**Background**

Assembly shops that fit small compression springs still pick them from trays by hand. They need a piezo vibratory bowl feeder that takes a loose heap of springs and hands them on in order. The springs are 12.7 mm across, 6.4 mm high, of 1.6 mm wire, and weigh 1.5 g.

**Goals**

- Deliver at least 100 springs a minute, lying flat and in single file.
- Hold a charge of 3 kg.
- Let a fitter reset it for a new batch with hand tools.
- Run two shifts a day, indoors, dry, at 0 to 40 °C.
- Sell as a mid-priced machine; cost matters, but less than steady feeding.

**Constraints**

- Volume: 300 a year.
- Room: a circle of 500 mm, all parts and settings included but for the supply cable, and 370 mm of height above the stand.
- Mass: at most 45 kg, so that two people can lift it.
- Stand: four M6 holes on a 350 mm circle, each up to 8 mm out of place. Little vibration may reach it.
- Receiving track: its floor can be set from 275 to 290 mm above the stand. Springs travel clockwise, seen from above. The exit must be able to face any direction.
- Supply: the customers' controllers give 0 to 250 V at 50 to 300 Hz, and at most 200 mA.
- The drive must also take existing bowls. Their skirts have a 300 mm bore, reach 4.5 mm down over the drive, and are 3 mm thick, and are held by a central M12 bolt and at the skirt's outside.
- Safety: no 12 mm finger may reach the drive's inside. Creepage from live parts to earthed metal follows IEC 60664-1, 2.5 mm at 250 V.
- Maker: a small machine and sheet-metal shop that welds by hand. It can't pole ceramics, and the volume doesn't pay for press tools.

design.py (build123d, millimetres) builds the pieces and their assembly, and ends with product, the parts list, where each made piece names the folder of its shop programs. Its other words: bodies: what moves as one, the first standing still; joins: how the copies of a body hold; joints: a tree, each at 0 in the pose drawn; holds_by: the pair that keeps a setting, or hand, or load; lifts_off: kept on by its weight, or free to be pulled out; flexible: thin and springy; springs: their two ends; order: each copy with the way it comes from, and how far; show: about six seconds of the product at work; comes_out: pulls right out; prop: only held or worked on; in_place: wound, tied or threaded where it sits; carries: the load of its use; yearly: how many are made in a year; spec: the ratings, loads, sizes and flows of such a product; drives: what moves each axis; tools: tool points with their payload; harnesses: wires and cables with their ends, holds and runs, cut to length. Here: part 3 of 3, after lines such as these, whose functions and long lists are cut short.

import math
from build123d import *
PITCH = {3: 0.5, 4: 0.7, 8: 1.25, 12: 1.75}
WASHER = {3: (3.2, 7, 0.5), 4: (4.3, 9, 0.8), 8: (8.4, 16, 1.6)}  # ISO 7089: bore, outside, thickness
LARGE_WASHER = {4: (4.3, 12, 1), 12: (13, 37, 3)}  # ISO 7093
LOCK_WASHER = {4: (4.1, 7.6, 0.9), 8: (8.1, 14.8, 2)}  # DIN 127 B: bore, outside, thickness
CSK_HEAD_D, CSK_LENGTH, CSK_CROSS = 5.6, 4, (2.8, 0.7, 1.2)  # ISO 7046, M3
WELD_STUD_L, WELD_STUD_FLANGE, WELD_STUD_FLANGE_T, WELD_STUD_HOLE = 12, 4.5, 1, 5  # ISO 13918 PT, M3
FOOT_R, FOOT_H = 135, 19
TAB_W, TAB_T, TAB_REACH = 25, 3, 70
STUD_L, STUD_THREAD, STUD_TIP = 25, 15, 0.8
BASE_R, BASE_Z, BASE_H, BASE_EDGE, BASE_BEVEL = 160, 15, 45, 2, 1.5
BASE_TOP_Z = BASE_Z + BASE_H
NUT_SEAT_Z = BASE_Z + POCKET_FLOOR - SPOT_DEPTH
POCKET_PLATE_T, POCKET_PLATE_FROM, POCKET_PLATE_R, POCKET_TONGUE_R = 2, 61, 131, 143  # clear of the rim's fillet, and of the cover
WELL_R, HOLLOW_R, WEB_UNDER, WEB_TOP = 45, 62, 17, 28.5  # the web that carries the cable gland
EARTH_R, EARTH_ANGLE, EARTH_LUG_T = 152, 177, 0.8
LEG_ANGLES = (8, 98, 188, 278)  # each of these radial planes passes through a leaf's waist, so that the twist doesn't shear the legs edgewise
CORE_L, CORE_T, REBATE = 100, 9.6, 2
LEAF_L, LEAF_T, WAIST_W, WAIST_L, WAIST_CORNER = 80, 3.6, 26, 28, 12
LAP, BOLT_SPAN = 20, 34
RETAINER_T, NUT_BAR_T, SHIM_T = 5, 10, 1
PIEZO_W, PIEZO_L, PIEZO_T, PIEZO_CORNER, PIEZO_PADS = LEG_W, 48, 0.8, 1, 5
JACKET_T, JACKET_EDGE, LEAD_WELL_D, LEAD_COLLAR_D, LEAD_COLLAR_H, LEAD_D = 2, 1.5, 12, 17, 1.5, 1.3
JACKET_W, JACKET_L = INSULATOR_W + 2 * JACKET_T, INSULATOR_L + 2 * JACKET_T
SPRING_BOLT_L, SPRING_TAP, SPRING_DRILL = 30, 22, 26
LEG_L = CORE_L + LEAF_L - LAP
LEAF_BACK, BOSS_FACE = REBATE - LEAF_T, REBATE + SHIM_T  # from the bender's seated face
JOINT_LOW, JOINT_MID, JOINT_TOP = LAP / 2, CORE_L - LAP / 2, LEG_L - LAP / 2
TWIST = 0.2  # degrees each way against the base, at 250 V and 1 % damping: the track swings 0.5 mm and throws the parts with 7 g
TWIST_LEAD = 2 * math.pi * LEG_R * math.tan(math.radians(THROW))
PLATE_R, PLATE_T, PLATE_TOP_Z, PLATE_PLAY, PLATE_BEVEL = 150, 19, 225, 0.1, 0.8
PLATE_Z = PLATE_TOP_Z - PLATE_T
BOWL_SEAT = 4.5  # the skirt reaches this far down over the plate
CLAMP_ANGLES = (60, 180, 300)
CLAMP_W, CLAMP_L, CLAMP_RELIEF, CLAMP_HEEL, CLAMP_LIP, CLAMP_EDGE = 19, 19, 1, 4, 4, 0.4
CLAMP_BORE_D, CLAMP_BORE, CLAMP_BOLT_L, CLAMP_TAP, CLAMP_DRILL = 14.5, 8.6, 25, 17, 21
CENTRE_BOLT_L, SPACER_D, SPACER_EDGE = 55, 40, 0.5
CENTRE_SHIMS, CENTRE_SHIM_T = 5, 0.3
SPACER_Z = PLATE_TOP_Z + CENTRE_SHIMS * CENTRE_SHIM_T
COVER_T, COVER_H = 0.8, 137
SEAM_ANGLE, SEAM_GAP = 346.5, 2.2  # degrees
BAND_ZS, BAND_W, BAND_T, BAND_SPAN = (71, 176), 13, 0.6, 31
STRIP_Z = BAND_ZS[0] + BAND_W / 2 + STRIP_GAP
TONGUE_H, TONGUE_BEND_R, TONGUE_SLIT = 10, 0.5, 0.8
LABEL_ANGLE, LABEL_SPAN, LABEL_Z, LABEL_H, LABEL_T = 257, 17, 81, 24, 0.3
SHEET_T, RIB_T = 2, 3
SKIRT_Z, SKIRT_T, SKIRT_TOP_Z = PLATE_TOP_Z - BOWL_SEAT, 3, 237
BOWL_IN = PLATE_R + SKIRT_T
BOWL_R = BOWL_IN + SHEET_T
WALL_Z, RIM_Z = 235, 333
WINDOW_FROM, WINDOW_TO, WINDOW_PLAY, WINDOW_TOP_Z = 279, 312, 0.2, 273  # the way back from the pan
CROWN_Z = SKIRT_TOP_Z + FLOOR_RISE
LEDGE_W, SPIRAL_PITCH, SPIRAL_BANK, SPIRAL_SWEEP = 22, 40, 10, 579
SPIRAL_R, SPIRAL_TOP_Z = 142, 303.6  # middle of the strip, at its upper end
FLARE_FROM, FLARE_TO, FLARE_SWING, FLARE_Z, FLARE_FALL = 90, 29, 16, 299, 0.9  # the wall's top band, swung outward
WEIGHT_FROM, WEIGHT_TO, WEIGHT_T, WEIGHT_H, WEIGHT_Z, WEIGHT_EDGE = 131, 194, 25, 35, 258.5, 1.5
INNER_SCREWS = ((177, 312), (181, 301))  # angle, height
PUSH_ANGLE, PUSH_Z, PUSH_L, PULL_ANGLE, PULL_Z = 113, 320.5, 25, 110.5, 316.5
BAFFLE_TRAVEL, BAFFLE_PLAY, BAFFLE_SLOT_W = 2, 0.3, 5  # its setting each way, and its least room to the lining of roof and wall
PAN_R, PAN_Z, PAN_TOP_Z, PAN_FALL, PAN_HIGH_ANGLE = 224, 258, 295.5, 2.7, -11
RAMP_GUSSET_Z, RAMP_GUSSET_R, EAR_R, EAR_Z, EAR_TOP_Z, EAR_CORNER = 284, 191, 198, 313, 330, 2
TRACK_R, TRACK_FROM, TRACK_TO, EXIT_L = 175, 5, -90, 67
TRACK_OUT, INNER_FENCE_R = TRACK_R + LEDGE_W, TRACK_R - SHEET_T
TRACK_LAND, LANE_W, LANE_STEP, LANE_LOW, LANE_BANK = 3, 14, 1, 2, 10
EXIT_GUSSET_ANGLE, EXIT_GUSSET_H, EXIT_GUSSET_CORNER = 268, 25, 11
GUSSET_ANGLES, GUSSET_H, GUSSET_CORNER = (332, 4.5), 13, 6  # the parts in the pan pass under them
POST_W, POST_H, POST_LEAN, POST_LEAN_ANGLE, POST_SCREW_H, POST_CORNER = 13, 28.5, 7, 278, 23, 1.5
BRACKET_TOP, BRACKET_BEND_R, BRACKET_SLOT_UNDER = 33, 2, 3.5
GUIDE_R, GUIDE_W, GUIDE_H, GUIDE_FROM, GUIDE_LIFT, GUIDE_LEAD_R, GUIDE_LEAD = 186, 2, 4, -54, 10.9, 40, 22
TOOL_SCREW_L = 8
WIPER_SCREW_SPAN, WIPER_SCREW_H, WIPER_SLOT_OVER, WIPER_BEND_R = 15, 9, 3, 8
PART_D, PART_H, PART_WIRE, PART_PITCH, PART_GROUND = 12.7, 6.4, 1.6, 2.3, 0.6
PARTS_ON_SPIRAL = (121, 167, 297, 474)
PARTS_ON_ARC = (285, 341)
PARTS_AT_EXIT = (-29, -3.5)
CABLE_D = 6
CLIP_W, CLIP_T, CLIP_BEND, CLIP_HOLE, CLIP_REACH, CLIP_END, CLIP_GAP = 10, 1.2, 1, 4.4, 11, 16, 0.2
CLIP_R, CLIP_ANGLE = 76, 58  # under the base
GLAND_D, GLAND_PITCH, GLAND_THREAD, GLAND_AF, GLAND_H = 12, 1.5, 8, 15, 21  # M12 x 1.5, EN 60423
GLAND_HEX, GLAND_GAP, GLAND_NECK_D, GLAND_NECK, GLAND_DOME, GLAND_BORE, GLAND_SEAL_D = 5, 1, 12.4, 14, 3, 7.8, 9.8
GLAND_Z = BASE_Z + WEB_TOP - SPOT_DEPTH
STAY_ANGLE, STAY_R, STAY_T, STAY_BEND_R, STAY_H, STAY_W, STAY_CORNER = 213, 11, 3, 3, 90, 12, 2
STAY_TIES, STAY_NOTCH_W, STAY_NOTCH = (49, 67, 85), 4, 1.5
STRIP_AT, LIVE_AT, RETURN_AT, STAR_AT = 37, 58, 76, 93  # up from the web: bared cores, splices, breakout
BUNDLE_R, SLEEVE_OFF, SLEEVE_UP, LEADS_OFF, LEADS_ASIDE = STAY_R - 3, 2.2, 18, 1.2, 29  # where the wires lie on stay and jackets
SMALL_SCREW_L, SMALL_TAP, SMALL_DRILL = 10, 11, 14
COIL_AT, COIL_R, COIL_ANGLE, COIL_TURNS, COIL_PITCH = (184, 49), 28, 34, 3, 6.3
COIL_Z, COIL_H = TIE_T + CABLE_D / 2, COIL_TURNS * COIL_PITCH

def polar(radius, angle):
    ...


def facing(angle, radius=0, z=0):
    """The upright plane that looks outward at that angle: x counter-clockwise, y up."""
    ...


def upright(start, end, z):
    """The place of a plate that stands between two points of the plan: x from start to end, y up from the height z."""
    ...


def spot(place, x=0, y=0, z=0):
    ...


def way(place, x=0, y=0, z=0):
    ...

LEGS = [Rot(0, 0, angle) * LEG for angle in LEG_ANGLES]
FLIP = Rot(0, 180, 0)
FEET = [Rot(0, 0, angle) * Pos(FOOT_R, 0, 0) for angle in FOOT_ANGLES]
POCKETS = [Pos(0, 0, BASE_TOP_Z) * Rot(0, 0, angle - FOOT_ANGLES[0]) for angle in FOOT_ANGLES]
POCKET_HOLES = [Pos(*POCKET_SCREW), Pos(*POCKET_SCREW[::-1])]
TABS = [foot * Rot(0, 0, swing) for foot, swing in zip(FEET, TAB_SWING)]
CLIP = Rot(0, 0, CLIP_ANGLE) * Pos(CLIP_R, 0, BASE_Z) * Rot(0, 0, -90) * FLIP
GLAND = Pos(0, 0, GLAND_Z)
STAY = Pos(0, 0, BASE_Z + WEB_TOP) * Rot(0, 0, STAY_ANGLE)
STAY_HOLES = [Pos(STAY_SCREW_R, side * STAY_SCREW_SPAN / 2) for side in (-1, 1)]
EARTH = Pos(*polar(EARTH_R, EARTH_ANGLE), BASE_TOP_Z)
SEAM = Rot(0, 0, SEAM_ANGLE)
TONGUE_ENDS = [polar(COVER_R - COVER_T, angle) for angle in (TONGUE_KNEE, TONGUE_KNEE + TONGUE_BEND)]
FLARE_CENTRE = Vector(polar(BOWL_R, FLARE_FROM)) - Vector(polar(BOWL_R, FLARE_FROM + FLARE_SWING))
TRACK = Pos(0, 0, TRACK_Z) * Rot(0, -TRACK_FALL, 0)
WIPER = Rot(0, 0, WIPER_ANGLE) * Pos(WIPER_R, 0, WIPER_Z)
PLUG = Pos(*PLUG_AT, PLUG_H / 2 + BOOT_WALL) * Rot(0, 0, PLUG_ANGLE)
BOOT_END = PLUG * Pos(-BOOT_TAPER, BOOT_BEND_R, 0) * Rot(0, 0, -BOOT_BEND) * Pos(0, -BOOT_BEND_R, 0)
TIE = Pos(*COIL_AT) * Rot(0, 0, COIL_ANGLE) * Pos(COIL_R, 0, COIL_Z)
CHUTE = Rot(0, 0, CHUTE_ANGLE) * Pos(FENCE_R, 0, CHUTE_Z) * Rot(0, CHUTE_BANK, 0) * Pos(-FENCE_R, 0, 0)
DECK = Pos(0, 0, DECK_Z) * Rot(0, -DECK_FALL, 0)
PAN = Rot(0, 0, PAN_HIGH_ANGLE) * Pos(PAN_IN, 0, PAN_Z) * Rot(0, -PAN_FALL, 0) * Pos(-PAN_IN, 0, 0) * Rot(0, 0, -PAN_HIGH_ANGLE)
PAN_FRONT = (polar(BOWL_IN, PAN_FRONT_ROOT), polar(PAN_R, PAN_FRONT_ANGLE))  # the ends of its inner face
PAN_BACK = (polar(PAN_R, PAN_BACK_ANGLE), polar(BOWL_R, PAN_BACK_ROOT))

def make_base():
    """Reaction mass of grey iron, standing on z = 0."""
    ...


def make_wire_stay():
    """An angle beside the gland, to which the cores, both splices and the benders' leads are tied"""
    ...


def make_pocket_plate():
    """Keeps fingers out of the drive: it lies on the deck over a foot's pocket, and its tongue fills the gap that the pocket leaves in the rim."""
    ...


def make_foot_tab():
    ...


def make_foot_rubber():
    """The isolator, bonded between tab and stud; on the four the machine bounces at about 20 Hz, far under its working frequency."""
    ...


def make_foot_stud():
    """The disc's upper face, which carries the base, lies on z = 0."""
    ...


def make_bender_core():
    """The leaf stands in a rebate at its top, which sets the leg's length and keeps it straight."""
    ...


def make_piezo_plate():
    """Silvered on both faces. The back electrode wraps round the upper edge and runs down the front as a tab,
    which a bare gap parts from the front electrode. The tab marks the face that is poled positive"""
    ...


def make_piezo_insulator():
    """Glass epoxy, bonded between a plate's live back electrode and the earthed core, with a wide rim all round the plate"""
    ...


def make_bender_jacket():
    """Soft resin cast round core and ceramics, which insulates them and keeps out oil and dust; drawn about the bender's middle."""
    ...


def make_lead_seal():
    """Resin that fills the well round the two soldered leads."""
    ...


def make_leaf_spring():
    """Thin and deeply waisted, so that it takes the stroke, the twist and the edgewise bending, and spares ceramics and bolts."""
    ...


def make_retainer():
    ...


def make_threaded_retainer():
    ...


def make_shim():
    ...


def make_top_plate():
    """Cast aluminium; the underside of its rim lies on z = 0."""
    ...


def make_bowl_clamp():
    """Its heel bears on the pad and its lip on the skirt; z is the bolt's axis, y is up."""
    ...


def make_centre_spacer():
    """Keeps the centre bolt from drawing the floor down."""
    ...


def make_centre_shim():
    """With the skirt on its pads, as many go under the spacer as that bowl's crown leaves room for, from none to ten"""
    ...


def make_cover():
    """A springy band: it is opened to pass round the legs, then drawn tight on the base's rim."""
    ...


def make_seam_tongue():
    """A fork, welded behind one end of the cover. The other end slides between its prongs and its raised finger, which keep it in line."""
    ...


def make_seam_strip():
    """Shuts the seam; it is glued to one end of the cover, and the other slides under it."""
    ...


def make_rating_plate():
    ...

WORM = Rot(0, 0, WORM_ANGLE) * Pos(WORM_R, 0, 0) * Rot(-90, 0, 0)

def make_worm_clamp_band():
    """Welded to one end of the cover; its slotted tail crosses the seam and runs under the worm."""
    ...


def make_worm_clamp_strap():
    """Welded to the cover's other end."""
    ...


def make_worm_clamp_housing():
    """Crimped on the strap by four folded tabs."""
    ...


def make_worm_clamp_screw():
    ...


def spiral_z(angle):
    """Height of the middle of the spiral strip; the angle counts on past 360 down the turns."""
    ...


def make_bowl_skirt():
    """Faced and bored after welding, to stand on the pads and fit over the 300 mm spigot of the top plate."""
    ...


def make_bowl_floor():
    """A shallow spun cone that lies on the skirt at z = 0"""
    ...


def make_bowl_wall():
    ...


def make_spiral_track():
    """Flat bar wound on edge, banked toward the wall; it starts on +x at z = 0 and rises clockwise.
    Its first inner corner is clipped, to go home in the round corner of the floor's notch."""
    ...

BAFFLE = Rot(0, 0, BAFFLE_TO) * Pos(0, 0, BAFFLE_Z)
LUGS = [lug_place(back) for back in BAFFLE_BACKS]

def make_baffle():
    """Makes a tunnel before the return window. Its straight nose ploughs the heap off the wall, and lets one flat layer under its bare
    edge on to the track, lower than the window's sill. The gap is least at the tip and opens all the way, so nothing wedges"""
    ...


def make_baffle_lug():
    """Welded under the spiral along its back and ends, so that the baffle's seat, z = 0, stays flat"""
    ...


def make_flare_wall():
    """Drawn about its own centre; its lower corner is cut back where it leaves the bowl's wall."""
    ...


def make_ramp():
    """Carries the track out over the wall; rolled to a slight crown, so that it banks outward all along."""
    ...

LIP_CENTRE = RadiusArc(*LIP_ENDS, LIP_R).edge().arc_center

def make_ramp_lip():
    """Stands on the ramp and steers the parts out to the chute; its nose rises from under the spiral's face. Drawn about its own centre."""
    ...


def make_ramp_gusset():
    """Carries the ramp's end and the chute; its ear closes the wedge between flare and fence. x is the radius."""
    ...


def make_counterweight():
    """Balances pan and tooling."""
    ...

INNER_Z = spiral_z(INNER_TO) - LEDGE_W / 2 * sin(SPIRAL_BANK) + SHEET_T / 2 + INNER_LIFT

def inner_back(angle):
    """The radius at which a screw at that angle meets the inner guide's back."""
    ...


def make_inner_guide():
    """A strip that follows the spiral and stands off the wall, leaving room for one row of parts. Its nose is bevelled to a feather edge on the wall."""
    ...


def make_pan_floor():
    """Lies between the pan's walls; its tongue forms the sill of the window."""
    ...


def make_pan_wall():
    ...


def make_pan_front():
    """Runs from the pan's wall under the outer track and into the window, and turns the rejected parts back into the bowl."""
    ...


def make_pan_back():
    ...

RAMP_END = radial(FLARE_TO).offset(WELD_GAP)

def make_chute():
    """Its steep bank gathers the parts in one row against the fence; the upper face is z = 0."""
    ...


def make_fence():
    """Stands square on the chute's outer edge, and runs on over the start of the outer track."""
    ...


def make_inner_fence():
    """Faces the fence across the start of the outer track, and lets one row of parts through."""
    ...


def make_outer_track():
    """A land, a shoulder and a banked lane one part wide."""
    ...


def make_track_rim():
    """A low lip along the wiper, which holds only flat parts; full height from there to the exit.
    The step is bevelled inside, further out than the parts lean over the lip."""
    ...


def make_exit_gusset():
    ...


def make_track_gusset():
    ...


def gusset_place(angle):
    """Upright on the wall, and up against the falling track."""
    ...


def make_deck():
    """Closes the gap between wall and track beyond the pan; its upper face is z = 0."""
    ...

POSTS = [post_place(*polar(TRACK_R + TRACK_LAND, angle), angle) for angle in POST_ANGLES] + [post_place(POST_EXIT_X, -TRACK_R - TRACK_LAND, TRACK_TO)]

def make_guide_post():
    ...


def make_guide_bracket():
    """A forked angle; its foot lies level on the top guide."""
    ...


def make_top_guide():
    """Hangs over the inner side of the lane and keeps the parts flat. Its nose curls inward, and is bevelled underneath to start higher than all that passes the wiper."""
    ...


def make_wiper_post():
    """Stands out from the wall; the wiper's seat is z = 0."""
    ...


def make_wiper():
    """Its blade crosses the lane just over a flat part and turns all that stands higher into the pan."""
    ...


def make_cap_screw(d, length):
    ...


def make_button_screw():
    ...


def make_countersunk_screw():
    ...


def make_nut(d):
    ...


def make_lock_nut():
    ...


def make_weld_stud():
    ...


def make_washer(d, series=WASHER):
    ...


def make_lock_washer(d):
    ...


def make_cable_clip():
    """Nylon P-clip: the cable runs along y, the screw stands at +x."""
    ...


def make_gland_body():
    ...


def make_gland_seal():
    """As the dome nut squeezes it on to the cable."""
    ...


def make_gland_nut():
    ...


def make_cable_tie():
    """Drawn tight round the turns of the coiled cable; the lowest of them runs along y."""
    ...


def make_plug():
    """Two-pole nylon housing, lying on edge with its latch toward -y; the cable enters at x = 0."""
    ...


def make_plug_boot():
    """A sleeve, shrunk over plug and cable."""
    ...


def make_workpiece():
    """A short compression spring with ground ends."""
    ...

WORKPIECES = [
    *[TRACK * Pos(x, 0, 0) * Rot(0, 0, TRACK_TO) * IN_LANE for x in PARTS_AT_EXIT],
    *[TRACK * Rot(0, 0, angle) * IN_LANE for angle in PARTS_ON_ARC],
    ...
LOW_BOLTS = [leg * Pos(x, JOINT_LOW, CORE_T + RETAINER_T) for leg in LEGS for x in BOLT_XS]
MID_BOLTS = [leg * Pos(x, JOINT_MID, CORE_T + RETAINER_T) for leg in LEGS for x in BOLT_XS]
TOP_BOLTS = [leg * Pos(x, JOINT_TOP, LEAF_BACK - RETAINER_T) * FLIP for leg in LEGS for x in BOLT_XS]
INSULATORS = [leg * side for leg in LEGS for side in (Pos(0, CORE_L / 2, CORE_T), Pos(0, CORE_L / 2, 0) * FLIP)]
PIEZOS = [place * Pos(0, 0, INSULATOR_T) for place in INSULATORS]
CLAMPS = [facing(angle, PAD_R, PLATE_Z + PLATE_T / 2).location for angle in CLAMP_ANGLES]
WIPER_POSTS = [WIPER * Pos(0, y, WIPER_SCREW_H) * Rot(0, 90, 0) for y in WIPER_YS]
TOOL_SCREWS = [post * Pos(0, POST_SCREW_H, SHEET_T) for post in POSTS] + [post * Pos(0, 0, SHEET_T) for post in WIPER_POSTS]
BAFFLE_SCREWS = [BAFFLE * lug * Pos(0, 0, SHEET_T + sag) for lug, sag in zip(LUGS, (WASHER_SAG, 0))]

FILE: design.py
SMALL_SCREWS = [EARTH * Pos(0, 0, EARTH_LUG_T), CLIP * Pos(CLIP_REACH, 0, 2 * CLIP_T + CLIP_GAP), *[STAY * place * Pos(0, 0, STAY_T) for place in STAY_HOLES],
                *[pocket * place * Pos(0, 0, POCKET_PLATE_T) for pocket in POCKETS for place in POCKET_HOLES]]

if __name__ == "__main__":
    foot_tab, foot_rubber, foot_stud = make_foot_tab(), make_foot_rubber(), make_foot_stud()
    foot_nut, lock_washer, pocket_plate = make_nut(8), make_lock_washer(8), make_pocket_plate()
    core, piezo, leaf = make_bender_core(), make_piezo_plate(), make_leaf_spring()
    insulator, jacket, lead_seal = make_piezo_insulator(), make_bender_jacket(), make_lead_seal()
    retainer, threaded_retainer, shim = make_retainer(), make_threaded_retainer(), make_shim()
    spring_bolt, bolt_washer = make_cap_screw(8, SPRING_BOLT_L), make_washer(8)
    clamp, clamp_bolt, centre_shim = make_bowl_clamp(), make_cap_screw(8, CLAMP_BOLT_L), make_centre_shim()
    band, strap, housing, worm = make_worm_clamp_band(), make_worm_clamp_strap(), make_worm_clamp_housing(), make_worm_clamp_screw()
    track_gusset, post, bracket, wiper_post = make_track_gusset(), make_guide_post(), make_guide_bracket(), make_wiper_post()
    tool_screw, small_screw = make_cap_screw(4, TOOL_SCREW_L), make_cap_screw(4, SMALL_SCREW_L)
    small_washer, small_lock_washer = make_washer(4), make_lock_washer(4)
    countersunk, workpiece = make_countersunk_screw(), make_workpiece()
    baffle_lug, baffle_washer, baffle_screw = make_baffle_lug(), make_washer(4, LARGE_WASHER), make_button_screw()

    assembly = Compound(children=[
        Pos(0, 0, BASE_Z) * make_base(),  # Base-1
        *[tab * foot_tab for tab in TABS],  # Foot tab
        *[foot * Pos(0, 0, TAB_T) * foot_rubber for foot in FEET],  # Foot rubber
        *[foot * Pos(0, 0, FOOT_H) * foot_stud for foot in FEET],  # Foot stud
        *[foot * Pos(0, 0, NUT_SEAT_Z) * lock_washer for foot in FEET],  # Foot lock washer
        *[foot * Pos(0, 0, NUT_SEAT_Z + LOCK_WASHER[8][2]) * foot_nut for foot in FEET],  # Foot nut
        *[pocket * pocket_plate for pocket in POCKETS],  # Pocket plate
        *[leg * core for leg in LEGS],  # Bender core
        *[place * insulator for place in INSULATORS],  # Piezo insulator
        *[place * piezo for place in PIEZOS],  # Piezo plate
        *[leg * Pos(0, CORE_L / 2, CORE_T / 2) * jacket for leg in LEGS],  # Bender jacket
        *[place * Pos(0, 0, PIEZO_T) * lead_seal for place in PIEZOS],  # Lead seal
        *[leg * Pos(0, CORE_L - LAP, LEAF_BACK) * leaf for leg in LEGS],  # Leaf spring
        *[leg * Pos(0, 0, CORE_T) * retainer for leg in LEGS],  # Retainer
        *[leg * Pos(0, CORE_L - LAP, CORE_T) * retainer for leg in LEGS],  # Retainer
        *[leg * Pos(0, LEG_L - LAP, LEAF_BACK - RETAINER_T) * retainer for leg in LEGS],  # Retainer
        *[leg * Pos(0, CORE_L - LAP, LEAF_BACK - NUT_BAR_T) * threaded_retainer for leg in LEGS],  # Threaded retainer
        *[leg * Pos(0, LEG_L - LAP, REBATE) * shim for leg in LEGS],  # Shim
        *[place * bolt_washer for place in LOW_BOLTS + MID_BOLTS + TOP_BOLTS],  # Leg washer
        *[place * Pos(0, 0, WASHER[8][2]) * spring_bolt for place in LOW_BOLTS + MID_BOLTS + TOP_BOLTS],  # Leg bolt
        Pos(0, 0, PLATE_Z) * make_top_plate(),  # Top plate-1
        *[place * clamp for place in CLAMPS],  # Bowl clamp
        *[place * Pos(0, 0, CLAMP_L - CLAMP_BORE) * clamp_bolt for place in CLAMPS],  # Clamp bolt
        *[Pos(0, 0, PLATE_TOP_Z + k * CENTRE_SHIM_T) * centre_shim for k in range(CENTRE_SHIMS)],  # Centre shim
        Pos(0, 0, SPACER_Z) * make_centre_spacer(),  # Centre spacer-1
        Pos(0, 0, CROWN_Z + SHEET_T) * make_washer(12, LARGE_WASHER),  # Centre washer-1
        Pos(0, 0, CROWN_Z + SHEET_T + LARGE_WASHER[12][2]) * make_cap_screw(12, CENTRE_BOLT_L),  # Centre bolt-1
        SEAM * Pos(0, 0, BASE_TOP_Z) * make_cover(),  # Cover-1
        SEAM * upright(*TONGUE_ENDS, BASE_TOP_Z + COVER_H - TONGUE_H) * make_seam_tongue(),  # Seam tongue-1
        SEAM * Pos(0, 0, STRIP_Z) * make_seam_strip(),  # Seam strip-1
        *[SEAM * Pos(0, 0, z) * band for z in BAND_ZS],  # Worm clamp band
        *[SEAM * Pos(0, 0, z) * strap for z in BAND_ZS],  # Worm clamp strap
        *[SEAM * Pos(0, 0, z) * housing for z in BAND_ZS],  # Worm clamp housing
        *[SEAM * Pos(0, 0, z) * WORM * worm for z in BAND_ZS],  # Worm clamp screw
        Rot(0, 0, LABEL_ANGLE) * Pos(0, 0, LABEL_Z) * make_rating_plate(),  # Rating plate-1
        Pos(0, 0, SKIRT_Z) * make_bowl_skirt(),  # Bowl skirt-1
        Pos(0, 0, SKIRT_TOP_Z) * make_bowl_floor(),  # Bowl floor-1
        Pos(0, 0, WALL_Z) * make_bowl_wall(),  # Bowl wall-1
        Rot(0, 0, FLARE_FROM + SPIRAL_SWEEP) * Pos(0, 0, spiral_z(FLARE_FROM + SPIRAL_SWEEP)) * make_spiral_track(),  # Spiral track-1
        *[BAFFLE * place * baffle_lug for place in LUGS],  # Baffle lug
        BAFFLE * make_baffle(),  # Baffle-1
        *[place * baffle_washer for place in BAFFLE_SCREWS],  # Baffle washer
        *[place * Pos(0, 0, LARGE_WASHER[4][2]) * baffle_screw for place in BAFFLE_SCREWS],  # Baffle screw
        Pos(FLARE_CENTRE.X, FLARE_CENTRE.Y, FLARE_Z) * make_flare_wall(),  # Flare wall-1
        Pos(0, 0, FLARE_Z) * make_ramp(),  # Ramp-1
        Pos(LIP_CENTRE.X, LIP_CENTRE.Y, FLARE_Z) * make_ramp_lip(),  # Ramp lip-1
        Pos(0, 0, RAMP_GUSSET_Z) * RAMP_END.location * make_ramp_gusset(),  # Ramp gusset-1
        Pos(0, 0, WEIGHT_Z) * make_counterweight(),  # Counterweight-1
        Pos(0, 0, INNER_Z) * make_inner_guide(),  # Inner guide-1
        *[facing(angle, BOWL_IN - SHEET_T, z).location * FLIP * countersunk for angle, z in INNER_SCREWS],  # Inner guide screw

        facing(PUSH_ANGLE, inner_back(PUSH_ANGLE) + PUSH_L, PUSH_Z).location * make_cap_screw(4, PUSH_L),  # Push screw-1
        facing(PUSH_ANGLE, BOWL_R, PUSH_Z).location * make_nut(4),  # Push screw nut-1
        facing(PULL_ANGLE, inner_back(PULL_ANGLE), PULL_Z).location * make_weld_stud(),  # Pull stud-1
        facing(PULL_ANGLE, BOWL_R, PULL_Z).location * make_washer(3),  # Pull washer-1
        facing(PULL_ANGLE, BOWL_R + WASHER[3][2], PULL_Z).location * make_lock_nut(),  # Pull nut-1
        PAN * make_pan_floor(),  # Pan floor-1
        Pos(0, 0, PAN_Z) * make_pan_wall(),  # Pan wall-1
        upright(*PAN_FRONT, PAN_Z) * make_pan_front(),  # Pan front-1
        upright(*PAN_BACK, PAN_Z) * make_pan_back(),  # Pan back-1
        CHUTE * make_chute(),  # Chute-1
        CHUTE * make_fence(),  # Fence-1
        TRACK * make_inner_fence(),  # Inner fence-1
        TRACK * make_outer_track(),  # Outer track-1
        TRACK * make_track_rim(),  # Track rim-1
        gusset_place(EXIT_GUSSET_ANGLE) * make_exit_gusset(),  # Exit gusset-1
        *[gusset_place(angle) * track_gusset for angle in GUSSET_ANGLES],  # Track gusset
        DECK * make_deck(),  # Deck-1
        *[place * post for place in POSTS],  # Guide post
        *[place * bracket for place in POSTS],  # Guide bracket
        TRACK * Pos(0, 0, GUIDE_LIFT) * make_top_guide(),  # Top guide-1
        *[place * wiper_post for place in WIPER_POSTS],  # Wiper post
        WIPER * make_wiper(),  # Wiper-1
        *[place * small_washer for place in TOOL_SCREWS],  # Tooling washer
        *[place * Pos(0, 0, WASHER[4][2]) * small_lock_washer for place in TOOL_SCREWS],  # Tooling lock washer
        *[place * Pos(0, 0, WASHER[4][2] + LOCK_WASHER[4][2]) * tool_screw for place in TOOL_SCREWS],  # Tooling screw
        GLAND * make_gland_body(),  # Gland body-1
        GLAND * make_gland_seal(),  # Gland seal-1
        GLAND * make_gland_nut(),  # Gland nut-1
        CLIP * make_cable_clip(),  # Cable clip-1
        STAY * make_wire_stay(),  # Wire stay-1
        *[place * small_washer for place in SMALL_SCREWS],  # Small washer
        SMALL_SCREWS[0] * Pos(0, 0, WASHER[4][2]) * small_lock_washer,  # Earth lock washer-1
        SMALL_SCREWS[0] * Pos(0, 0, WASHER[4][2] + LOCK_WASHER[4][2]) * small_screw,  # Earth screw-1
        *[place * Pos(0, 0, WASHER[4][2]) * small_screw for place in SMALL_SCREWS[1:]],  # Clip screw
        TIE * make_cable_tie(),  # Cable tie-1
        PLUG * make_plug(),  # Plug-1
        PLUG * make_plug_boot(),  # Plug boot-1
        *[place * workpiece for place in WORKPIECES],  # Workpiece
    ])


def copies(piece, count):
    return [f"{piece}-{n}" for n in range(1, count + 1)]


def pair(piece, n):
    return [f"{piece}-{2 * n - 1}", f"{piece}-{2 * n}"]


def made(material, finish, *names, **more):
    return {name: {"folder": name.lower().replace(" ", "_"), "material": material, "finish": finish, **more} for name in names}


def tapped(d, place, depth):
    """An inside thread that runs from the place's origin against its z."""
    return {"male": False, "d": d, "pitch": PITCH[d], "from": spot(place), "to": spot(place, z=-depth)}


def put(names, source, travel):
    return {"put": [names] if isinstance(names, str) else names, "from": source, "travel": travel}


UP, DOWN = [0, 0, 1], [0, 0, -1]
STAINLESS = "stainless steel 304"
CABLE_GLAND, WORM_CLAMP = "nylon cable gland M12 x 1.5 for a tapped hole, 6 mm cable", "worm-drive band clamp, 13 mm band"
GLAND_NECK_THREAD = {"d": GLAND_NECK_D, "pitch": GLAND_PITCH, "from": [0, 0, GLAND_HEX + GLAND_GAP], "to": [0, 0, GLAND_NECK]}
CREAM, LINING = "#ddd8bc paint", "#17503a paint"
TOOL_FASTENERS = ("Tooling washer", "Tooling lock washer", "Tooling screw")
LEG_COUNT = len(LEG_ANGLES)
LEG_NUMBERS = range(1, LEG_COUNT + 1)


def outward(angle):
    return [round(v, 6) for v in (*polar(1, angle), 0)]


def leg_joint(row, n):
    """Retainer, washers and bolts of leg n's bottom (0), middle (1) or top (2) joint."""
    k = row * LEG_COUNT + n
    return [[f"Retainer-{k}"], pair("Leg washer", k), pair("Leg bolt", k)]


def coil_point(angle):
    """A point of the coiled cable; the angle counts on from the tie, down the turns."""
    return spot(Pos(*COIL_AT), *polar(COIL_R, COIL_ANGLE - angle), COIL_Z + COIL_H - COIL_PITCH * angle / 360)


# TIG seams of the bowl
BOWL_WELDS = [
    ("Bowl floor-1", "Bowl skirt-1"), ("Spiral track-1", "Bowl floor-1"), ("Ramp-1", "Spiral track-1"),
    *[(name, "Spiral track-1") for name in copies("Baffle lug", 2)], ("Ramp lip-1", "Ramp-1"),
    *[(name, "Bowl wall-1") for name in (
        "Bowl skirt-1", "Bowl floor-1", "Spiral track-1", "Ramp-1", "Flare wall-1", "Ramp gusset-1", "Pan floor-1", "Pan front-1", "Pan back-1",
        "Exit gusset-1", *copies("Track gusset", 2), "Deck-1", *copies("Wiper post", 2), "Counterweight-1")],
    ("Flare wall-1", "Ramp-1"), ("Fence-1", "Chute-1"), ("Pan wall-1", "Pan floor-1"),
    *[(name, "Ramp gusset-1") for name in ("Ramp-1", "Flare wall-1", "Chute-1", "Fence-1")],
    *[(end, other) for end in ("Pan front-1", "Pan back-1") for other in ("Pan floor-1", "Pan wall-1")],
    *[(name, "Outer track-1") for name in (
        "Track rim-1", "Inner fence-1", *copies("Guide post", 3), "Exit gusset-1", *copies("Track gusset", 2), "Deck-1", "Fence-1")],
]

LANE_TRAVELS = [EXIT_L + x - PART_D / 2 - n * (PART_D + 1) for n, x in enumerate(PARTS_AT_EXIT)]
FEED_ANGLE = PARTS_ON_ARC[0] - 360 - TRACK_TO
FEEDS = [
    *[{"type": "slide", "at": spot(TRACK, x, LANE_W / 2 - TRACK_OUT, LANE_LOW), "axis": way(TRACK, x=-1), "range": [0, travel], "comes_out": True}
      for x, travel in zip(PARTS_AT_EXIT, LANE_TRAVELS)],
    {"type": "hinge", "at": spot(TRACK), "axis": way(TRACK, z=-1), "range": [0, FEED_ANGLE]},
]
FEEDS[1]["after"] = {"feed 1": LANE_TRAVELS[0]}
FEEDS[2]["after"] = {"feed 1": LANE_TRAVELS[0], "feed 2": LANE_TRAVELS[1]}
TRAVELS = {**{f"feed {n}": feed["range"][1] for n, feed in enumerate(FEEDS, 1)}, "climb": FEED_ANGLE}
ON_SPIRAL = dict(enumerate(PARTS_ON_SPIRAL, len(PARTS_AT_EXIT + PARTS_ON_ARC) + 1))
LEDGES = {len(FEEDS) + 1: "Outer track-1", len(WORKPIECES) - 1: "Ramp-1", len(WORKPIECES): "Deck-1"}
STROKES, PAYLOAD_KG, DRIVE_TORQUE = 16, 3, 7

# Supply: 0 to 250 V, 165 mA, 50 to 300 Hz from a separate controller, which holds switch and fuse; it ends at the plug.
# The two-core cable feeds two crimp splices, and these the eight piezo plates in parallel, 21 mA each.
# The leads of a bender's second plate change places, so that it lengthens while the first shortens.
# The splices are tied to the wire stay on both sides; each bender's leads cross to it in a sleeve, and are glued to its jacket's edge and faces.
# The base is earthed by a lead of its own, which goes on to the protective earth terminal of the controller's supply. There is no sensor.
DRIVE_HARNESS = {
    "name": "Drive", "after": "Plug-1",
    "ends": {
        "plug": {"on": "Plug-1", "drawn": "Plug boot-1", "by": "mould", "at": spot(BOOT_END), "out": way(BOOT_END, x=-1)},
        "cores": {"by": "strip", "at": spot(STAY, BUNDLE_R / 2, 0, STRIP_AT), "along": way(STAY * Rot(0, 25, 0), z=1)},
        "live": {"by": "splice", "at": spot(STAY, BUNDLE_R, 0, LIVE_AT), "along": UP},
        "return": {"by": "splice", "at": spot(STAY, BUNDLE_R, 0, RETURN_AT), "along": UP},
        **{f"{net}{n}": {"on": f"Piezo plate-{n}", "by": "solder", "at": spot(place, 0, (-1) ** (n + k) * PIEZO_PADS / 2, PIEZO_T), "out": way(place, z=1)}
           for n, place in enumerate(PIEZOS, 1) for k, net in enumerate("UV")},
    },
    "holds": {
        "clip": {"by": "Cable clip-1", "at": spot(CLIP, z=CABLE_D / 2 + CLIP_T), "along": way(CLIP, y=1)},
        **{name: {"by": "Cable tie-1", "at": spot(TIE, z=z), "along": way(TIE, y=-1), "after": "Cable tie-1"} for name, z in (("coil in", COIL_H), ("coil out", 0))},
        "gland": {"by": "Gland seal-1", "at": spot(GLAND, z=GLAND_NECK), "along": UP},
        **{f"tie{n}": {"tie": "Wire stay-1", "at": spot(STAY, BUNDLE_R, 0, z), "along": UP} for n, z in enumerate(STAY_TIES, 1)},
        "star": {"at": spot(STAY, BUNDLE_R, 0, STAR_AT), "along": UP},
        **{f"leg{n}": {"by": "glue", "on": f"Bender jacket-{n}", "at": spot(leg, -JACKET_W / 2 - SLEEVE_OFF, CORE_L / 2 + SLEEVE_UP, CORE_T / 2), "along": way(leg, y=-1)}
           for n, leg in zip(LEG_NUMBERS, LEGS)},
        **{f"face{n}": {"by": "glue", "on": f"Bender jacket-{(n + 1) // 2}", "at": spot(place, (-1) ** n * LEADS_ASIDE, 0, PIEZO_T + JACKET_T + LEADS_OFF),
                        "along": way(place, x=-(-1) ** n)}
           for n, place in enumerate(PIEZOS, 1)},
    },
    "runs": [
        ["clip", 215, [62, 92, 8], [90, 116, 7], [128, 112, 8], [168, 95, 16], "coil in"],
        {"via": ["coil in", 526, *[coil_point(angle) for angle in range(30, 360 * COIL_TURNS, 30)], "coil out"], "dressed": True},
        ["coil out", 43, "plug"],
        ["clip", 114, [*polar(30, CLIP_ANGLE), 8], [*polar(2, CLIP_ANGLE), 26], "gland"],
        ["gland", 24, "cores", 14, "tie1", 9, "live", 9, "tie2", 9, "return", 9, "tie3", 8, "star"],
        *[{"via": ["star", length, f"leg{n}"], "cover": "sleeve"} for n, length in zip(LEG_NUMBERS, (82, 77, 66, 68))],
        *[[f"leg{(n + 1) // 2}", 30, f"face{n}"] for n in range(1, len(PIEZOS) + 1)],
        *[[f"face{n}", 34, f"{net}{n}"] for n in range(1, len(PIEZOS) + 1) for net in "UV"],
    ],
    "cables": [{"kind": "2x0.75 cable", "d": CABLE_D, "from": "plug", "to": "cores", "cores": [["U", "1", "1", "black", 0.165], ["V", "2", "2", "white", 0.165]]}],
    "wires": [
        ["U", "cores.1", "live.1", "0.75 mm2 black", 0.165], ["V", "cores.2", "return.1", "0.75 mm2 white", 0.165],
        *[[net, f"{splice}.1", f"{net}{n}.1", f"AWG26 {colour} silicone 600 V", 0.021] for n in range(1, len(PIEZOS) + 1)
          for net, splice, colour in (("U", "live", "red"), ("V", "return", "white"))],
    ],
}
EARTH_HARNESS = {
    "name": "Earth", "after": "Earth screw-1",
    "ends": {
        "base": {"on": "Base-1", "by": "ring M4", "at": spot(EARTH), "out": outward(EARTH_ANGLE - 80), "row": UP},
        "site earth": {"by": "open", "at": [-128, 170, 2], "out": outward(270)},
    },
    "runs": [["base", 175, [-156, 38, 62], [-152, 63, 45], [-152, 85, 22], [-146, 112, 7], [-140, 131, 4], [-131, 150, 2], "site earth"]],
    "wires": [["PE", "base.1", "site earth.1", "2.5 mm2 green"]],
}

product = {
    "name": "piezo vibratory bowl feeder",
    "yearly": 300,
    "pieces": {
        **made("cast iron", "#4a4d52 paint", "Base",
               threads=[{"male": False, "d": GLAND_D, "pitch": GLAND_PITCH, "from": [0, 0, GLAND_Z - BASE_Z], "to": [0, 0, WEB_UNDER]}]),
        **made("mild steel S235", "blackened steel", "Foot tab"),
        **made("rubber NR", "black rubber", "Foot rubber"),
        **made("free-cutting steel 11SMnPb30", "blackened steel", "Foot stud",
               threads=[{"male": True, "d": 8, "pitch": PITCH[8], "from": [0, 0, STUD_L - STUD_THREAD], "to": [0, 0, STUD_L]}]),
        **made("alloy steel 42CrMo4", "blackened steel", "Bender core", "Leaf spring"),
        **made("ceramic PZT", "silver", "Piezo plate"),  # poled through its thickness after silvering
        **made("G10 laminate", "#b9c48a plastic", "Piezo insulator"),
        **made("cast polyurethane", "#e8e2c8 plastic", "Bender jacket"),
        **made("cast polyurethane", "black plastic", "Lead seal"),
        **made("mild steel S235", "zinc steel", "Retainer", "Bowl clamp", "Wire stay", "Pocket plate"),
        **made("alloy steel 42CrMo4", "zinc steel", "Threaded retainer"),
        **made("aluminium 5052-H32", "aluminium", "Shim"),
        **made("aluminium A356", "aluminium", "Top plate", threads=[tapped(12, Pos(0, 0, PLATE_T), PLATE_T)]),  # heat treated to T6
        **made("aluminium 6061-T6", "aluminium", "Centre spacer"),
        **made("steel DC01", CREAM, "Cover", flexible=True),
        **made("steel DC01", CREAM, "Seam tongue"),
        **made("rubber CR", "black rubber", "Seam strip"),
        **made("aluminium 1050-H14", "white paint", "Rating plate"),
        **made(STAINLESS, "black paint", "Bowl skirt", "Counterweight", "Pan front", "Pan back"),
        **made(STAINLESS, "black paint", "Bowl wall", inside=LINING,
               threads=[*[tapped(3, facing(angle, BOWL_R, z - WALL_Z).location, SHEET_T) for angle, z in INNER_SCREWS],
                        tapped(4, facing(PUSH_ANGLE, BOWL_R, PUSH_Z - WALL_Z).location, SHEET_T)]),
        **made(STAINLESS, "black paint", "Flare wall", "Pan wall", inside=LINING),
        **made(STAINLESS, LINING, "Bowl floor", "Spiral track", "Baffle", "Baffle lug", "Ramp", "Ramp lip", "Ramp gusset", "Pan floor", "Track gusset", "Wiper post"),
        **made(STAINLESS, "stainless steel", "Chute", "Fence", "Inner fence", "Outer track", "Track rim", "Exit gusset", "Deck",
               "Guide post", "Guide bracket", "Top guide", "Centre shim"),
        **made("stainless spring steel 301", "stainless steel", "Wiper", "Inner guide"),
        "Foot lock washer": {"bought": "spring lock washer M8, DIN 127 B, 8.1 x 14.8 x 2", "material": "zinc steel", "finish": "zinc steel", "grams": 1.6},
        "Foot nut": {"bought": "ISO4032 M8"},
        "Leg washer": {"bought": "ISO7089 M8"},
        "Leg bolt": {"bought": f"ISO4762 M8x{SPRING_BOLT_L} 12.9 thread lock", "finish": "blackened steel"},  # 35 N m
        "Clamp bolt": {"bought": f"ISO4762 M8x{CLAMP_BOLT_L} 12.9 thread lock", "finish": "blackened steel"},  # 24 N m
        "Centre bolt": {"bought": f"ISO4762 M12x{CENTRE_BOLT_L} A2 thread lock", "finish": "stainless steel"},  # 50 N m
        "Centre washer": {"bought": "large washer ISO7093 M12, 37 x 3, A2", "material": STAINLESS, "finish": "stainless steel", "grams": 22},
        "Baffle screw": {"bought": f"ISO7380 M4x{TOOL_SCREW_L} A2 thread lock", "finish": "stainless steel"},  # 1.5 N m; no part hangs on its low head
        "Baffle washer": {"bought": "large washer ISO7093 M4, 12 x 1, A2", "material": STAINLESS, "finish": "stainless steel", "grams": 0.8},
        "Inner guide screw": {"bought": "countersunk cross-recess screw M3 x 4, ISO 7046, thread lock", "material": STAINLESS, "finish": "stainless steel", "grams": 0.3,
                              "threads": [{"male": True, "d": 3, "pitch": PITCH[3], "from": [0, 0, -1.3], "to": [0, 0, -CSK_LENGTH]}]},
        "Push screw": {"bought": f"ISO4762 M4x{PUSH_L}", "finish": "stainless steel"},
        "Push screw nut": {"bought": "ISO4032 M4", "finish": "stainless steel"},
        "Pull stud": {"bought": f"weld stud M3 x {WELD_STUD_L}, ISO 13918 PT, A2", "material": STAINLESS, "finish": "stainless steel", "grams": 0.6,
                      "threads": [{"male": True, "d": 3, "pitch": PITCH[3], "from": [0, 0, 2 * WELD_STUD_FLANGE_T], "to": [0, 0, WELD_STUD_L]}]},
        "Pull washer": {"bought": "ISO7089 M3", "finish": "stainless steel"},
        "Pull nut": {"bought": "ISO10511 M3", "finish": "stainless steel"},
        "Tooling screw": {"bought": f"ISO4762 M4x{TOOL_SCREW_L}", "finish": "stainless steel"},
        "Tooling washer": {"bought": "ISO7089 M4", "finish": "stainless steel"},
        "Tooling lock washer": {"bought": "spring lock washer M4, DIN 127 B, 4.1 x 7.6 x 0.9, A2", "material": STAINLESS, "finish": "stainless steel", "grams": 0.2},
        "Small washer": {"bought": "ISO7089 M4"},
        "Earth lock washer": {"bought": "spring lock washer M4, DIN 127 B, 4.1 x 7.6 x 0.9", "material": "zinc steel", "finish": "zinc steel", "grams": 0.2},
        "Earth screw": {"bought": f"ISO4762 M4x{SMALL_SCREW_L}", "finish": "zinc steel"},
        "Clip screw": {"bought": f"ISO4762 M4x{SMALL_SCREW_L} thread lock", "finish": "zinc steel"},
        "Cable clip": {"bought": "nylon P-clip 6 mm, 10 wide, M4, black", "material": "pa6", "finish": "black plastic", "grams": 0.65, "flexible": True},
        "Gland body": {"bought": CABLE_GLAND, "material": "PA6", "finish": "black plastic", "grams": 2,
                       "threads": [{"male": True, "d": GLAND_D, "pitch": GLAND_PITCH, "from": [0, 0, 0], "to": [0, 0, -GLAND_THREAD]}, {"male": True, **GLAND_NECK_THREAD}]},
        "Gland seal": {"bought": CABLE_GLAND, "material": "rubber", "finish": "black rubber", "grams": 0.7},
        "Gland nut": {"bought": CABLE_GLAND, "material": "PA6", "finish": "black plastic", "grams": 1.4, "threads": [{"male": False, **GLAND_NECK_THREAD}]},
        "Cable tie": {"bought": "cable tie 2.5 x 100, nylon, 80 N", "material": "pa6", "finish": "black plastic", "grams": 0.3, "flexible": True},
        "Worm clamp band": {"bought": WORM_CLAMP, "material": STAINLESS, "finish": CREAM, "grams": 6, "flexible": True},
        "Worm clamp strap": {"bought": WORM_CLAMP, "material": STAINLESS, "finish": CREAM, "grams": 4.5, "flexible": True},
        "Worm clamp housing": {"bought": WORM_CLAMP, "material": STAINLESS, "finish": CREAM, "grams": 9},
        "Worm clamp screw": {"bought": WORM_CLAMP, "material": STAINLESS, "finish": CREAM, "grams": 12},
        "Plug": {"bought": "two-pole latching plug, 6.2 mm pitch, 300 V", "material": "PA6", "finish": "white plastic", "grams": 4},
        "Plug boot": {"bought": "two-pole latching plug, 6.2 mm pitch, 300 V", "material": "rubber", "finish": "black rubber", "grams": 5},
        "Workpiece": {"bought": f"compression spring {PART_D} x {PART_H}, wire {PART_WIRE}", "material": "spring steel", "finish": "stainless steel", "grams": 1.5, "prop": True},
    },
    "bodies": {
        # Benders and leaf springs bend between frame and top plate, and the base swings against the bowl on its rubber feet
        "frame": ["Base-1"],
        "top plate": [
            "Top plate-1", *copies("Shim", LEG_COUNT), *[name for n in LEG_NUMBERS for step in leg_joint(2, n) for name in step],
            *copies("Leaf spring", LEG_COUNT),
            *copies("Bowl clamp", 3), *copies("Clamp bolt", 3), *copies("Centre shim", CENTRE_SHIMS), "Centre spacer-1", "Centre washer-1", "Centre bolt-1",
        ],
        "bowl": [
            *sorted({name for seam in BOWL_WELDS for name in seam}), *copies("Baffle washer", 2), *copies("Baffle screw", 2),
            # Push screw and pull nut set the inner guide's tail, by springing it up to 1 inward or 3 outward
            "Inner guide-1", *copies("Inner guide screw", 2), "Push screw-1", "Push screw nut-1", "Pull stud-1", "Pull washer-1", "Pull nut-1",
            *[name for piece in TOOL_FASTENERS for name in copies(piece, len(TOOL_SCREWS))], *[f"Workpiece-{n}" for n in LEDGES],
        ],
        **{f"part {n}": [f"Workpiece-{n}"] for n, feed in enumerate(FEEDS, 1)},
        "climbing parts": [f"Workpiece-{n}" for n in ON_SPIRAL],
        "top guide": ["Top guide-1", *copies("Guide bracket", 3)],
        "wiper": ["Wiper-1"],
        "baffle": ["Baffle-1"],
    },
    "joins": [
        *[[f"Foot rubber-{n}", f"{metal}-{n}", "overmould"] for n in range(1, 5) for metal in ("Foot tab", "Foot stud")],  # bonded as it cures, to blasted and primed steel
        # Epoxy on bare, roughened steel, cured at 60 C: the ceramic is left compressed by about 25 MPa, more than it swings.
        # It cures in a jig that takes the core by its foot and sides, and holds insulators and plates by their edges in stepped PTFE nests, each within 0.2.
        # Every bender is flash tested at 1.5 kV, from both electrodes to the core, before its jacket is cast.
        *[[name, f"Bender core-{n}", "glue"] for n in LEG_NUMBERS for name in pair("Piezo insulator", n)],
        *[[f"Piezo plate-{n}", f"Piezo insulator-{n}", "glue"] for n in range(1, len(PIEZOS) + 1)],
        *[[f"Bender jacket-{n}", f"Bender core-{n}", "overmould"] for n in LEG_NUMBERS],  # cast round it in a mould
        *[[name, f"Bender jacket-{n}", "glue"] for n in LEG_NUMBERS for name in pair("Lead seal", n)],  # potted, and bonds as it sets
        *[[name, "Cover-1", "weld"] for name in ("Seam tongue-1", *copies("Worm clamp band", 2), *copies("Worm clamp strap", 2))],  # spot welds
        ["Cover-1", "Base-1", "clamp"], ["Seam strip-1", "Cover-1", "glue"], ["Rating plate-1", "Cover-1", "glue"],
        *[[*seam, "weld"] for seam in BOWL_WELDS],
        *[[name, "Top guide-1", "weld"] for name in copies("Guide bracket", 3)],  # TIG tacks
        ["Pull stud-1", "Inner guide-1", "weld"],  # by capacitor discharge
        *[[f"Workpiece-{n}", seat, "rests"] for n, seat in LEDGES.items()],
    ],
    "joints": [
        # A flexure without thread or stop: the leaning legs lift the bowl as it twists clockwise, and damping limits the stroke
        {"name": "vibration", "type": "screw", "on": "frame", "moves": "top plate", "at": [0, 0, PLATE_Z], "axis": UP, "pitch": -round(TWIST_LEAD),
         "range": [-TWIST, TWIST]},
        {"name": "bowl aim", "type": "hinge", "on": "top plate", "moves": "bowl", "at": [0, 0, PLATE_TOP_Z - BOWL_SEAT / 2], "axis": UP,
         "holds_by": ["Bowl clamp-1", "Bowl skirt-1"]},
        # The guide goes down to a hair over the parts; its forks are open above, and with the lane empty it goes lower
        {"name": "guide height", "type": "slide", "on": "bowl", "moves": "top guide", "at": spot(TOOL_SCREWS[1]), "axis": way(POSTS[1], y=1),
         "range": [-0.4, BRACKET_SLOT_UNDER + 0.25], "holds_by": ["Tooling washer-2", "Guide bracket-2"]},
        {"name": "wiper height", "type": "slide", "on": "bowl", "moves": "wiper", "at": spot(TOOL_SCREWS[3]), "axis": UP,
         "range": [-WIPER_SLOT_OVER - 0.25, WIPER_SLOT_OVER], "holds_by": ["Tooling washer-4", "Wiper-1"], "comes_out": True},
        {"name": "baffle height", "type": "slide", "on": "bowl", "moves": "baffle", "at": spot(BAFFLE_SCREWS[1]), "axis": UP,
         "range": [-BAFFLE_TRAVEL, BAFFLE_TRAVEL], "holds_by": ["Baffle washer-2", "Baffle-1"]},
        *[{"name": f"feed {n}", "on": "bowl", "moves": f"part {n}", "lifts_off": True, "holds_by": "load", **feed} for n, feed in enumerate(FEEDS, 1)],
        {"name": "climb", "type": "screw", "on": "bowl", "moves": "climbing parts", "at": [0, 0, SPIRAL_TOP_Z], "axis": DOWN, "pitch": -SPIRAL_PITCH,
         "range": [0, FEED_ANGLE], "lifts_off": True, "holds_by": "load"},
    ],
    # The leaves have no preload, and swing both ways about their rest; the benders' cores spring with them
    "springs": [{"copy": f"Leaf spring-{n}", "from": ["frame", spot(leg, 0, JOINT_MID, REBATE - LEAF_T / 2)], "to": ["top plate", spot(leg, 0, JOINT_TOP, REBATE - LEAF_T / 2)]}
                for n, leg in zip(LEG_NUMBERS, LEGS)],
    # All four benders drive: the torque is their amplitude at 250 V, which resonance multiplies, and the speed that of mid-stroke at 152 Hz
    "drives": [{"joint": "vibration", "by": ["Piezo plate-1", "Leaf spring-1"], "rated": DRIVE_TORQUE, "peak": DRIVE_TORQUE, "speed": 190, "brake": False}],
    "tools": [{"on": "Bowl floor-1", "at": [0, 0, round(CROWN_Z + SHEET_T, 1)], "payload_kg": PAYLOAD_KG}],
    "harnesses": [DRIVE_HARNESS, EARTH_HARNESS],
    "order": [
        {"put": ["Base-1"]},
        # Tab and stud lie in the mould first, and the rubber is cured between them
        *[step for n in range(1, 5) for step in (
            {"group": f"foot {n}", "steps": [{"put": [f"Foot tab-{n}"]}, put(f"Foot rubber-{n}", UP, 20), put(f"Foot stud-{n}", UP, 20)]},
            put(f"@foot {n}", DOWN, 40))],
        put(copies("Foot lock washer", 4), UP, 60), put(copies("Foot nut", 4), UP, 60),
        put(copies("Pocket plate", 4), UP, 50), put(copies("Small washer", 12)[4:], UP, 50), put(copies("Clip screw", 11)[3:], UP, 50),
        *[put(f"Gland {piece}-1", UP, 50) for piece in ("body", "seal", "nut")],
        put("Wire stay-1", UP, 50), put(pair("Small washer", 2), UP, 50), put(copies("Clip screw", 3)[1:], UP, 50),
        # While their bolts are tightened, the leaf is pressed home in its rebate, the bender on its ledge, and the top plate on the four leaves
        *[step for n, leg in zip(LEG_NUMBERS, LEGS) for step in (
            {"group": f"leg {n}", "steps": [
                {"put": [f"Bender core-{n}"]},
                *[put(name, way(leg, z=side), 20) for piece in ("Piezo insulator", "Piezo plate") for name, side in zip(pair(piece, n), (1, -1))],
                {"put": [f"Bender jacket-{n}"], "in_place": "poured"},
                put(f"Leaf spring-{n}", way(leg, z=-1), 20), put(f"Threaded retainer-{n}", way(leg, z=-1), 20),
                *[put(names, way(leg, z=1), 35) for names in leg_joint(1, n)]]},
            put(f"@leg {n}", UP, 160),
            *[put(names, way(leg, z=1), travel) for names, travel in zip(leg_joint(0, n), (15, 15, 33))])],
        put("Cable clip-1", DOWN, 20), put("Small washer-2", DOWN, 20), put("Clip screw-1", DOWN, 20),
        *[put(name, UP, 30) for name in ("Small washer-1", "Earth lock washer-1", "Earth screw-1")], put(["Plug-1", "Plug boot-1"], UP, 20),
        {"put": ["Cable tie-1"], "in_place": "tied"},
        # The leads are soldered and potted beforehand, with the bender lying flat, and only spliced in the machine
        {"put": copies("Lead seal", len(PIEZOS)), "in_place": "poured"},
        put("Top plate-1", UP, 40),
        *[step for n, leg in zip(LEG_NUMBERS, LEGS) for step in (
            {"put": [f"Shim-{n}"], "path": [way(leg, y=-36), way(leg, x=-70)]}, *[put(names, way(leg, z=-1), 35) for names in leg_joint(2, n)])],
        {"group": "cover", "steps": [
            {"put": ["Cover-1"]}, put("Seam tongue-1", UP, 20),
            *[put(copies(f"Worm clamp {piece}", 2), outward(SEAM_ANGLE), 40) for piece in ("strap", "band")]]},
        {"put": ["@cover"], "in_place": "opened"},
        # Housing and worm come crimped on their strap, and here only draw in the band's tail
        put(copies("Worm clamp housing", 2), outward(SEAM_ANGLE), 20), put(copies("Worm clamp screw", 2), way(SEAM * WORM, z=1), 30),
        put("Seam strip-1", outward(SEAM_ANGLE), 20), put("Rating plate-1", outward(LABEL_ANGLE), 20),
        {"group": "bowl", "steps": [
            {"put": ["Bowl skirt-1"]}, put("Bowl floor-1", UP, 30), put("Bowl wall-1", UP, 30),
            {"group": "spiral", "steps": [{"put": ["Spiral track-1"]}, *[put(f"Baffle lug-{n}", way(BAFFLE * lug, z=1), 30) for n, lug in enumerate(LUGS, 1)]]},
            put("@spiral", UP, 110),
            put("Pan floor-1", way(PAN, *polar(1, WINDOW_TO)), 100), put("Pan front-1", way(upright(*PAN_FRONT, PAN_Z), x=1), 110),
            put("Pan back-1", way(upright(*PAN_BACK, PAN_Z), x=-1), 90), put("Pan wall-1", UP, 90),
            put("Ramp gusset-1", UP, 70), put("Ramp-1", UP, 40), put("Ramp lip-1", UP, 40), put("Flare wall-1", UP, 50),
            put("Exit gusset-1", outward(EXIT_GUSSET_ANGLE), 50), put(copies("Track gusset", 2), UP, 80),
            {"group": "track", "steps": [
                {"put": ["Outer track-1"]}, put(["Track rim-1", "Inner fence-1"], way(TRACK, z=1), 20), put(copies("Guide post", 3), UP, 20)]},
            put("@track", UP, 60), put("Deck-1", UP, 60), put("Chute-1", UP, 50), put("Fence-1", way(CHUTE, z=1), 50),
            put(copies("Wiper post", 2), UP, 40), put("Counterweight-1", outward((WEIGHT_FROM + WEIGHT_TO) / 2), 40)]},
        *[put(name, UP, 20) for name in copies("Centre shim", CENTRE_SHIMS)],
        put("Centre spacer-1", UP, 20), put("@bowl", UP, 60), put("Centre washer-1", UP, 90), put("Centre bolt-1", UP, 140),
        *[put(f"{piece}-{n}", outward(angle), 40) for n, angle in enumerate(CLAMP_ANGLES, 1) for piece in ("Bowl clamp", "Clamp bolt")],
        # The bowl comes welded, dressed and lined, with the foot of its track still open to the middle; the baffle is set on a gauge under its tip
        {"put": ["Baffle-1"], "path": [[*polar(-45, (WINDOW_FROM + WINDOW_TO) / 2), 0], [0, 0, 100]]},
        *[put(f"{piece}-{n}", way(place, z=1), 20) for n, place in enumerate(BAFFLE_SCREWS, 1) for piece in ("Baffle washer", "Baffle screw")],
        {"group": "inner guide", "steps": [{"put": ["Inner guide-1"]}, put("Pull stud-1", outward(PULL_ANGLE), 20)]},
        {"put": ["@inner guide"], "path": [[0, 0, 0.9], [*polar(-10, PULL_ANGLE), 0], [0, 0, 50]]},
        *[put(f"Inner guide screw-{n}", outward(angle + 180), 20) for n, (angle, z) in enumerate(INNER_SCREWS, 1)],
        *[put(name, outward(PULL_ANGLE), 20) for name in ("Pull washer-1", "Pull nut-1")],
        {"group": "push screw", "steps": [{"put": ["Push screw-1"]}, put("Push screw nut-1", outward(PUSH_ANGLE + 180), 20)]},
        put("@push screw", outward(PUSH_ANGLE), 30),
        # The parts are poured on to the floor of the finished bowl, and the vibration takes them to these places
        *[{"put": [f"Workpiece-{n}"], "path": [[0, 0, 6], [*polar(-30, angle), 0], [0, 0, 90]]} for n, angle in ON_SPIRAL.items()],
        put([f"Workpiece-{n}" for n in range(1, len(WORKPIECES) + 1) if n not in ON_SPIRAL], UP, 50),
        {"group": "top guide", "steps": [{"put": ["Top guide-1"]}, put(copies("Guide bracket", 3), UP, 20)]},
        put("@top guide", outward(POST_LEAN_ANGLE), 40), put("Wiper-1", UP, 40),
        *[put(f"{piece}-{n}", way(place, z=1), 20) for n, place in enumerate(TOOL_SCREWS, 1) for piece in TOOL_FASTENERS],
    ],
    "show": [
        {"move": {"guide height": BRACKET_SLOT_UNDER, "wiper height": WIPER_SLOT_OVER, "baffle height": BAFFLE_TRAVEL}, "seconds": 0.6},
        {"move": {"guide height": 0, "wiper height": 0, "baffle height": 0}, "seconds": 0.6},
        *[step for stroke in range(1, STROKES + 1) for step in (
            {"move": {"vibration": TWIST}, "seconds": 0.15},
            {"move": {"vibration": -TWIST, **{joint: travel * stroke / STROKES for joint, travel in TRAVELS.items()}}, "seconds": 0.15})],
    ],
    "carries": [{"on": ["Bowl floor-1"], "newtons": 10 * PAYLOAD_KG}],
    "spec": {
        "grams": 40000,
        "size": [None, None, RIM_Z], "volts": 250, "watts": 12, "celsius": [0, 40],
        "mates": [["Top plate-1", "M12"], ["Base-1", "PCD 270"]],  # it stands by itself, but in use four M6 hold its tabs to a stand
        "work": [{"drive": "vibration", "by": "motor", "out": "vibration", "travel": 2 * TWIST, "rated": 1000 * DRIVE_TORQUE}],
        "loads": [{"on": "Bowl floor-1", "newtons": 10 * PAYLOAD_KG, "way": DOWN}],
    },
}
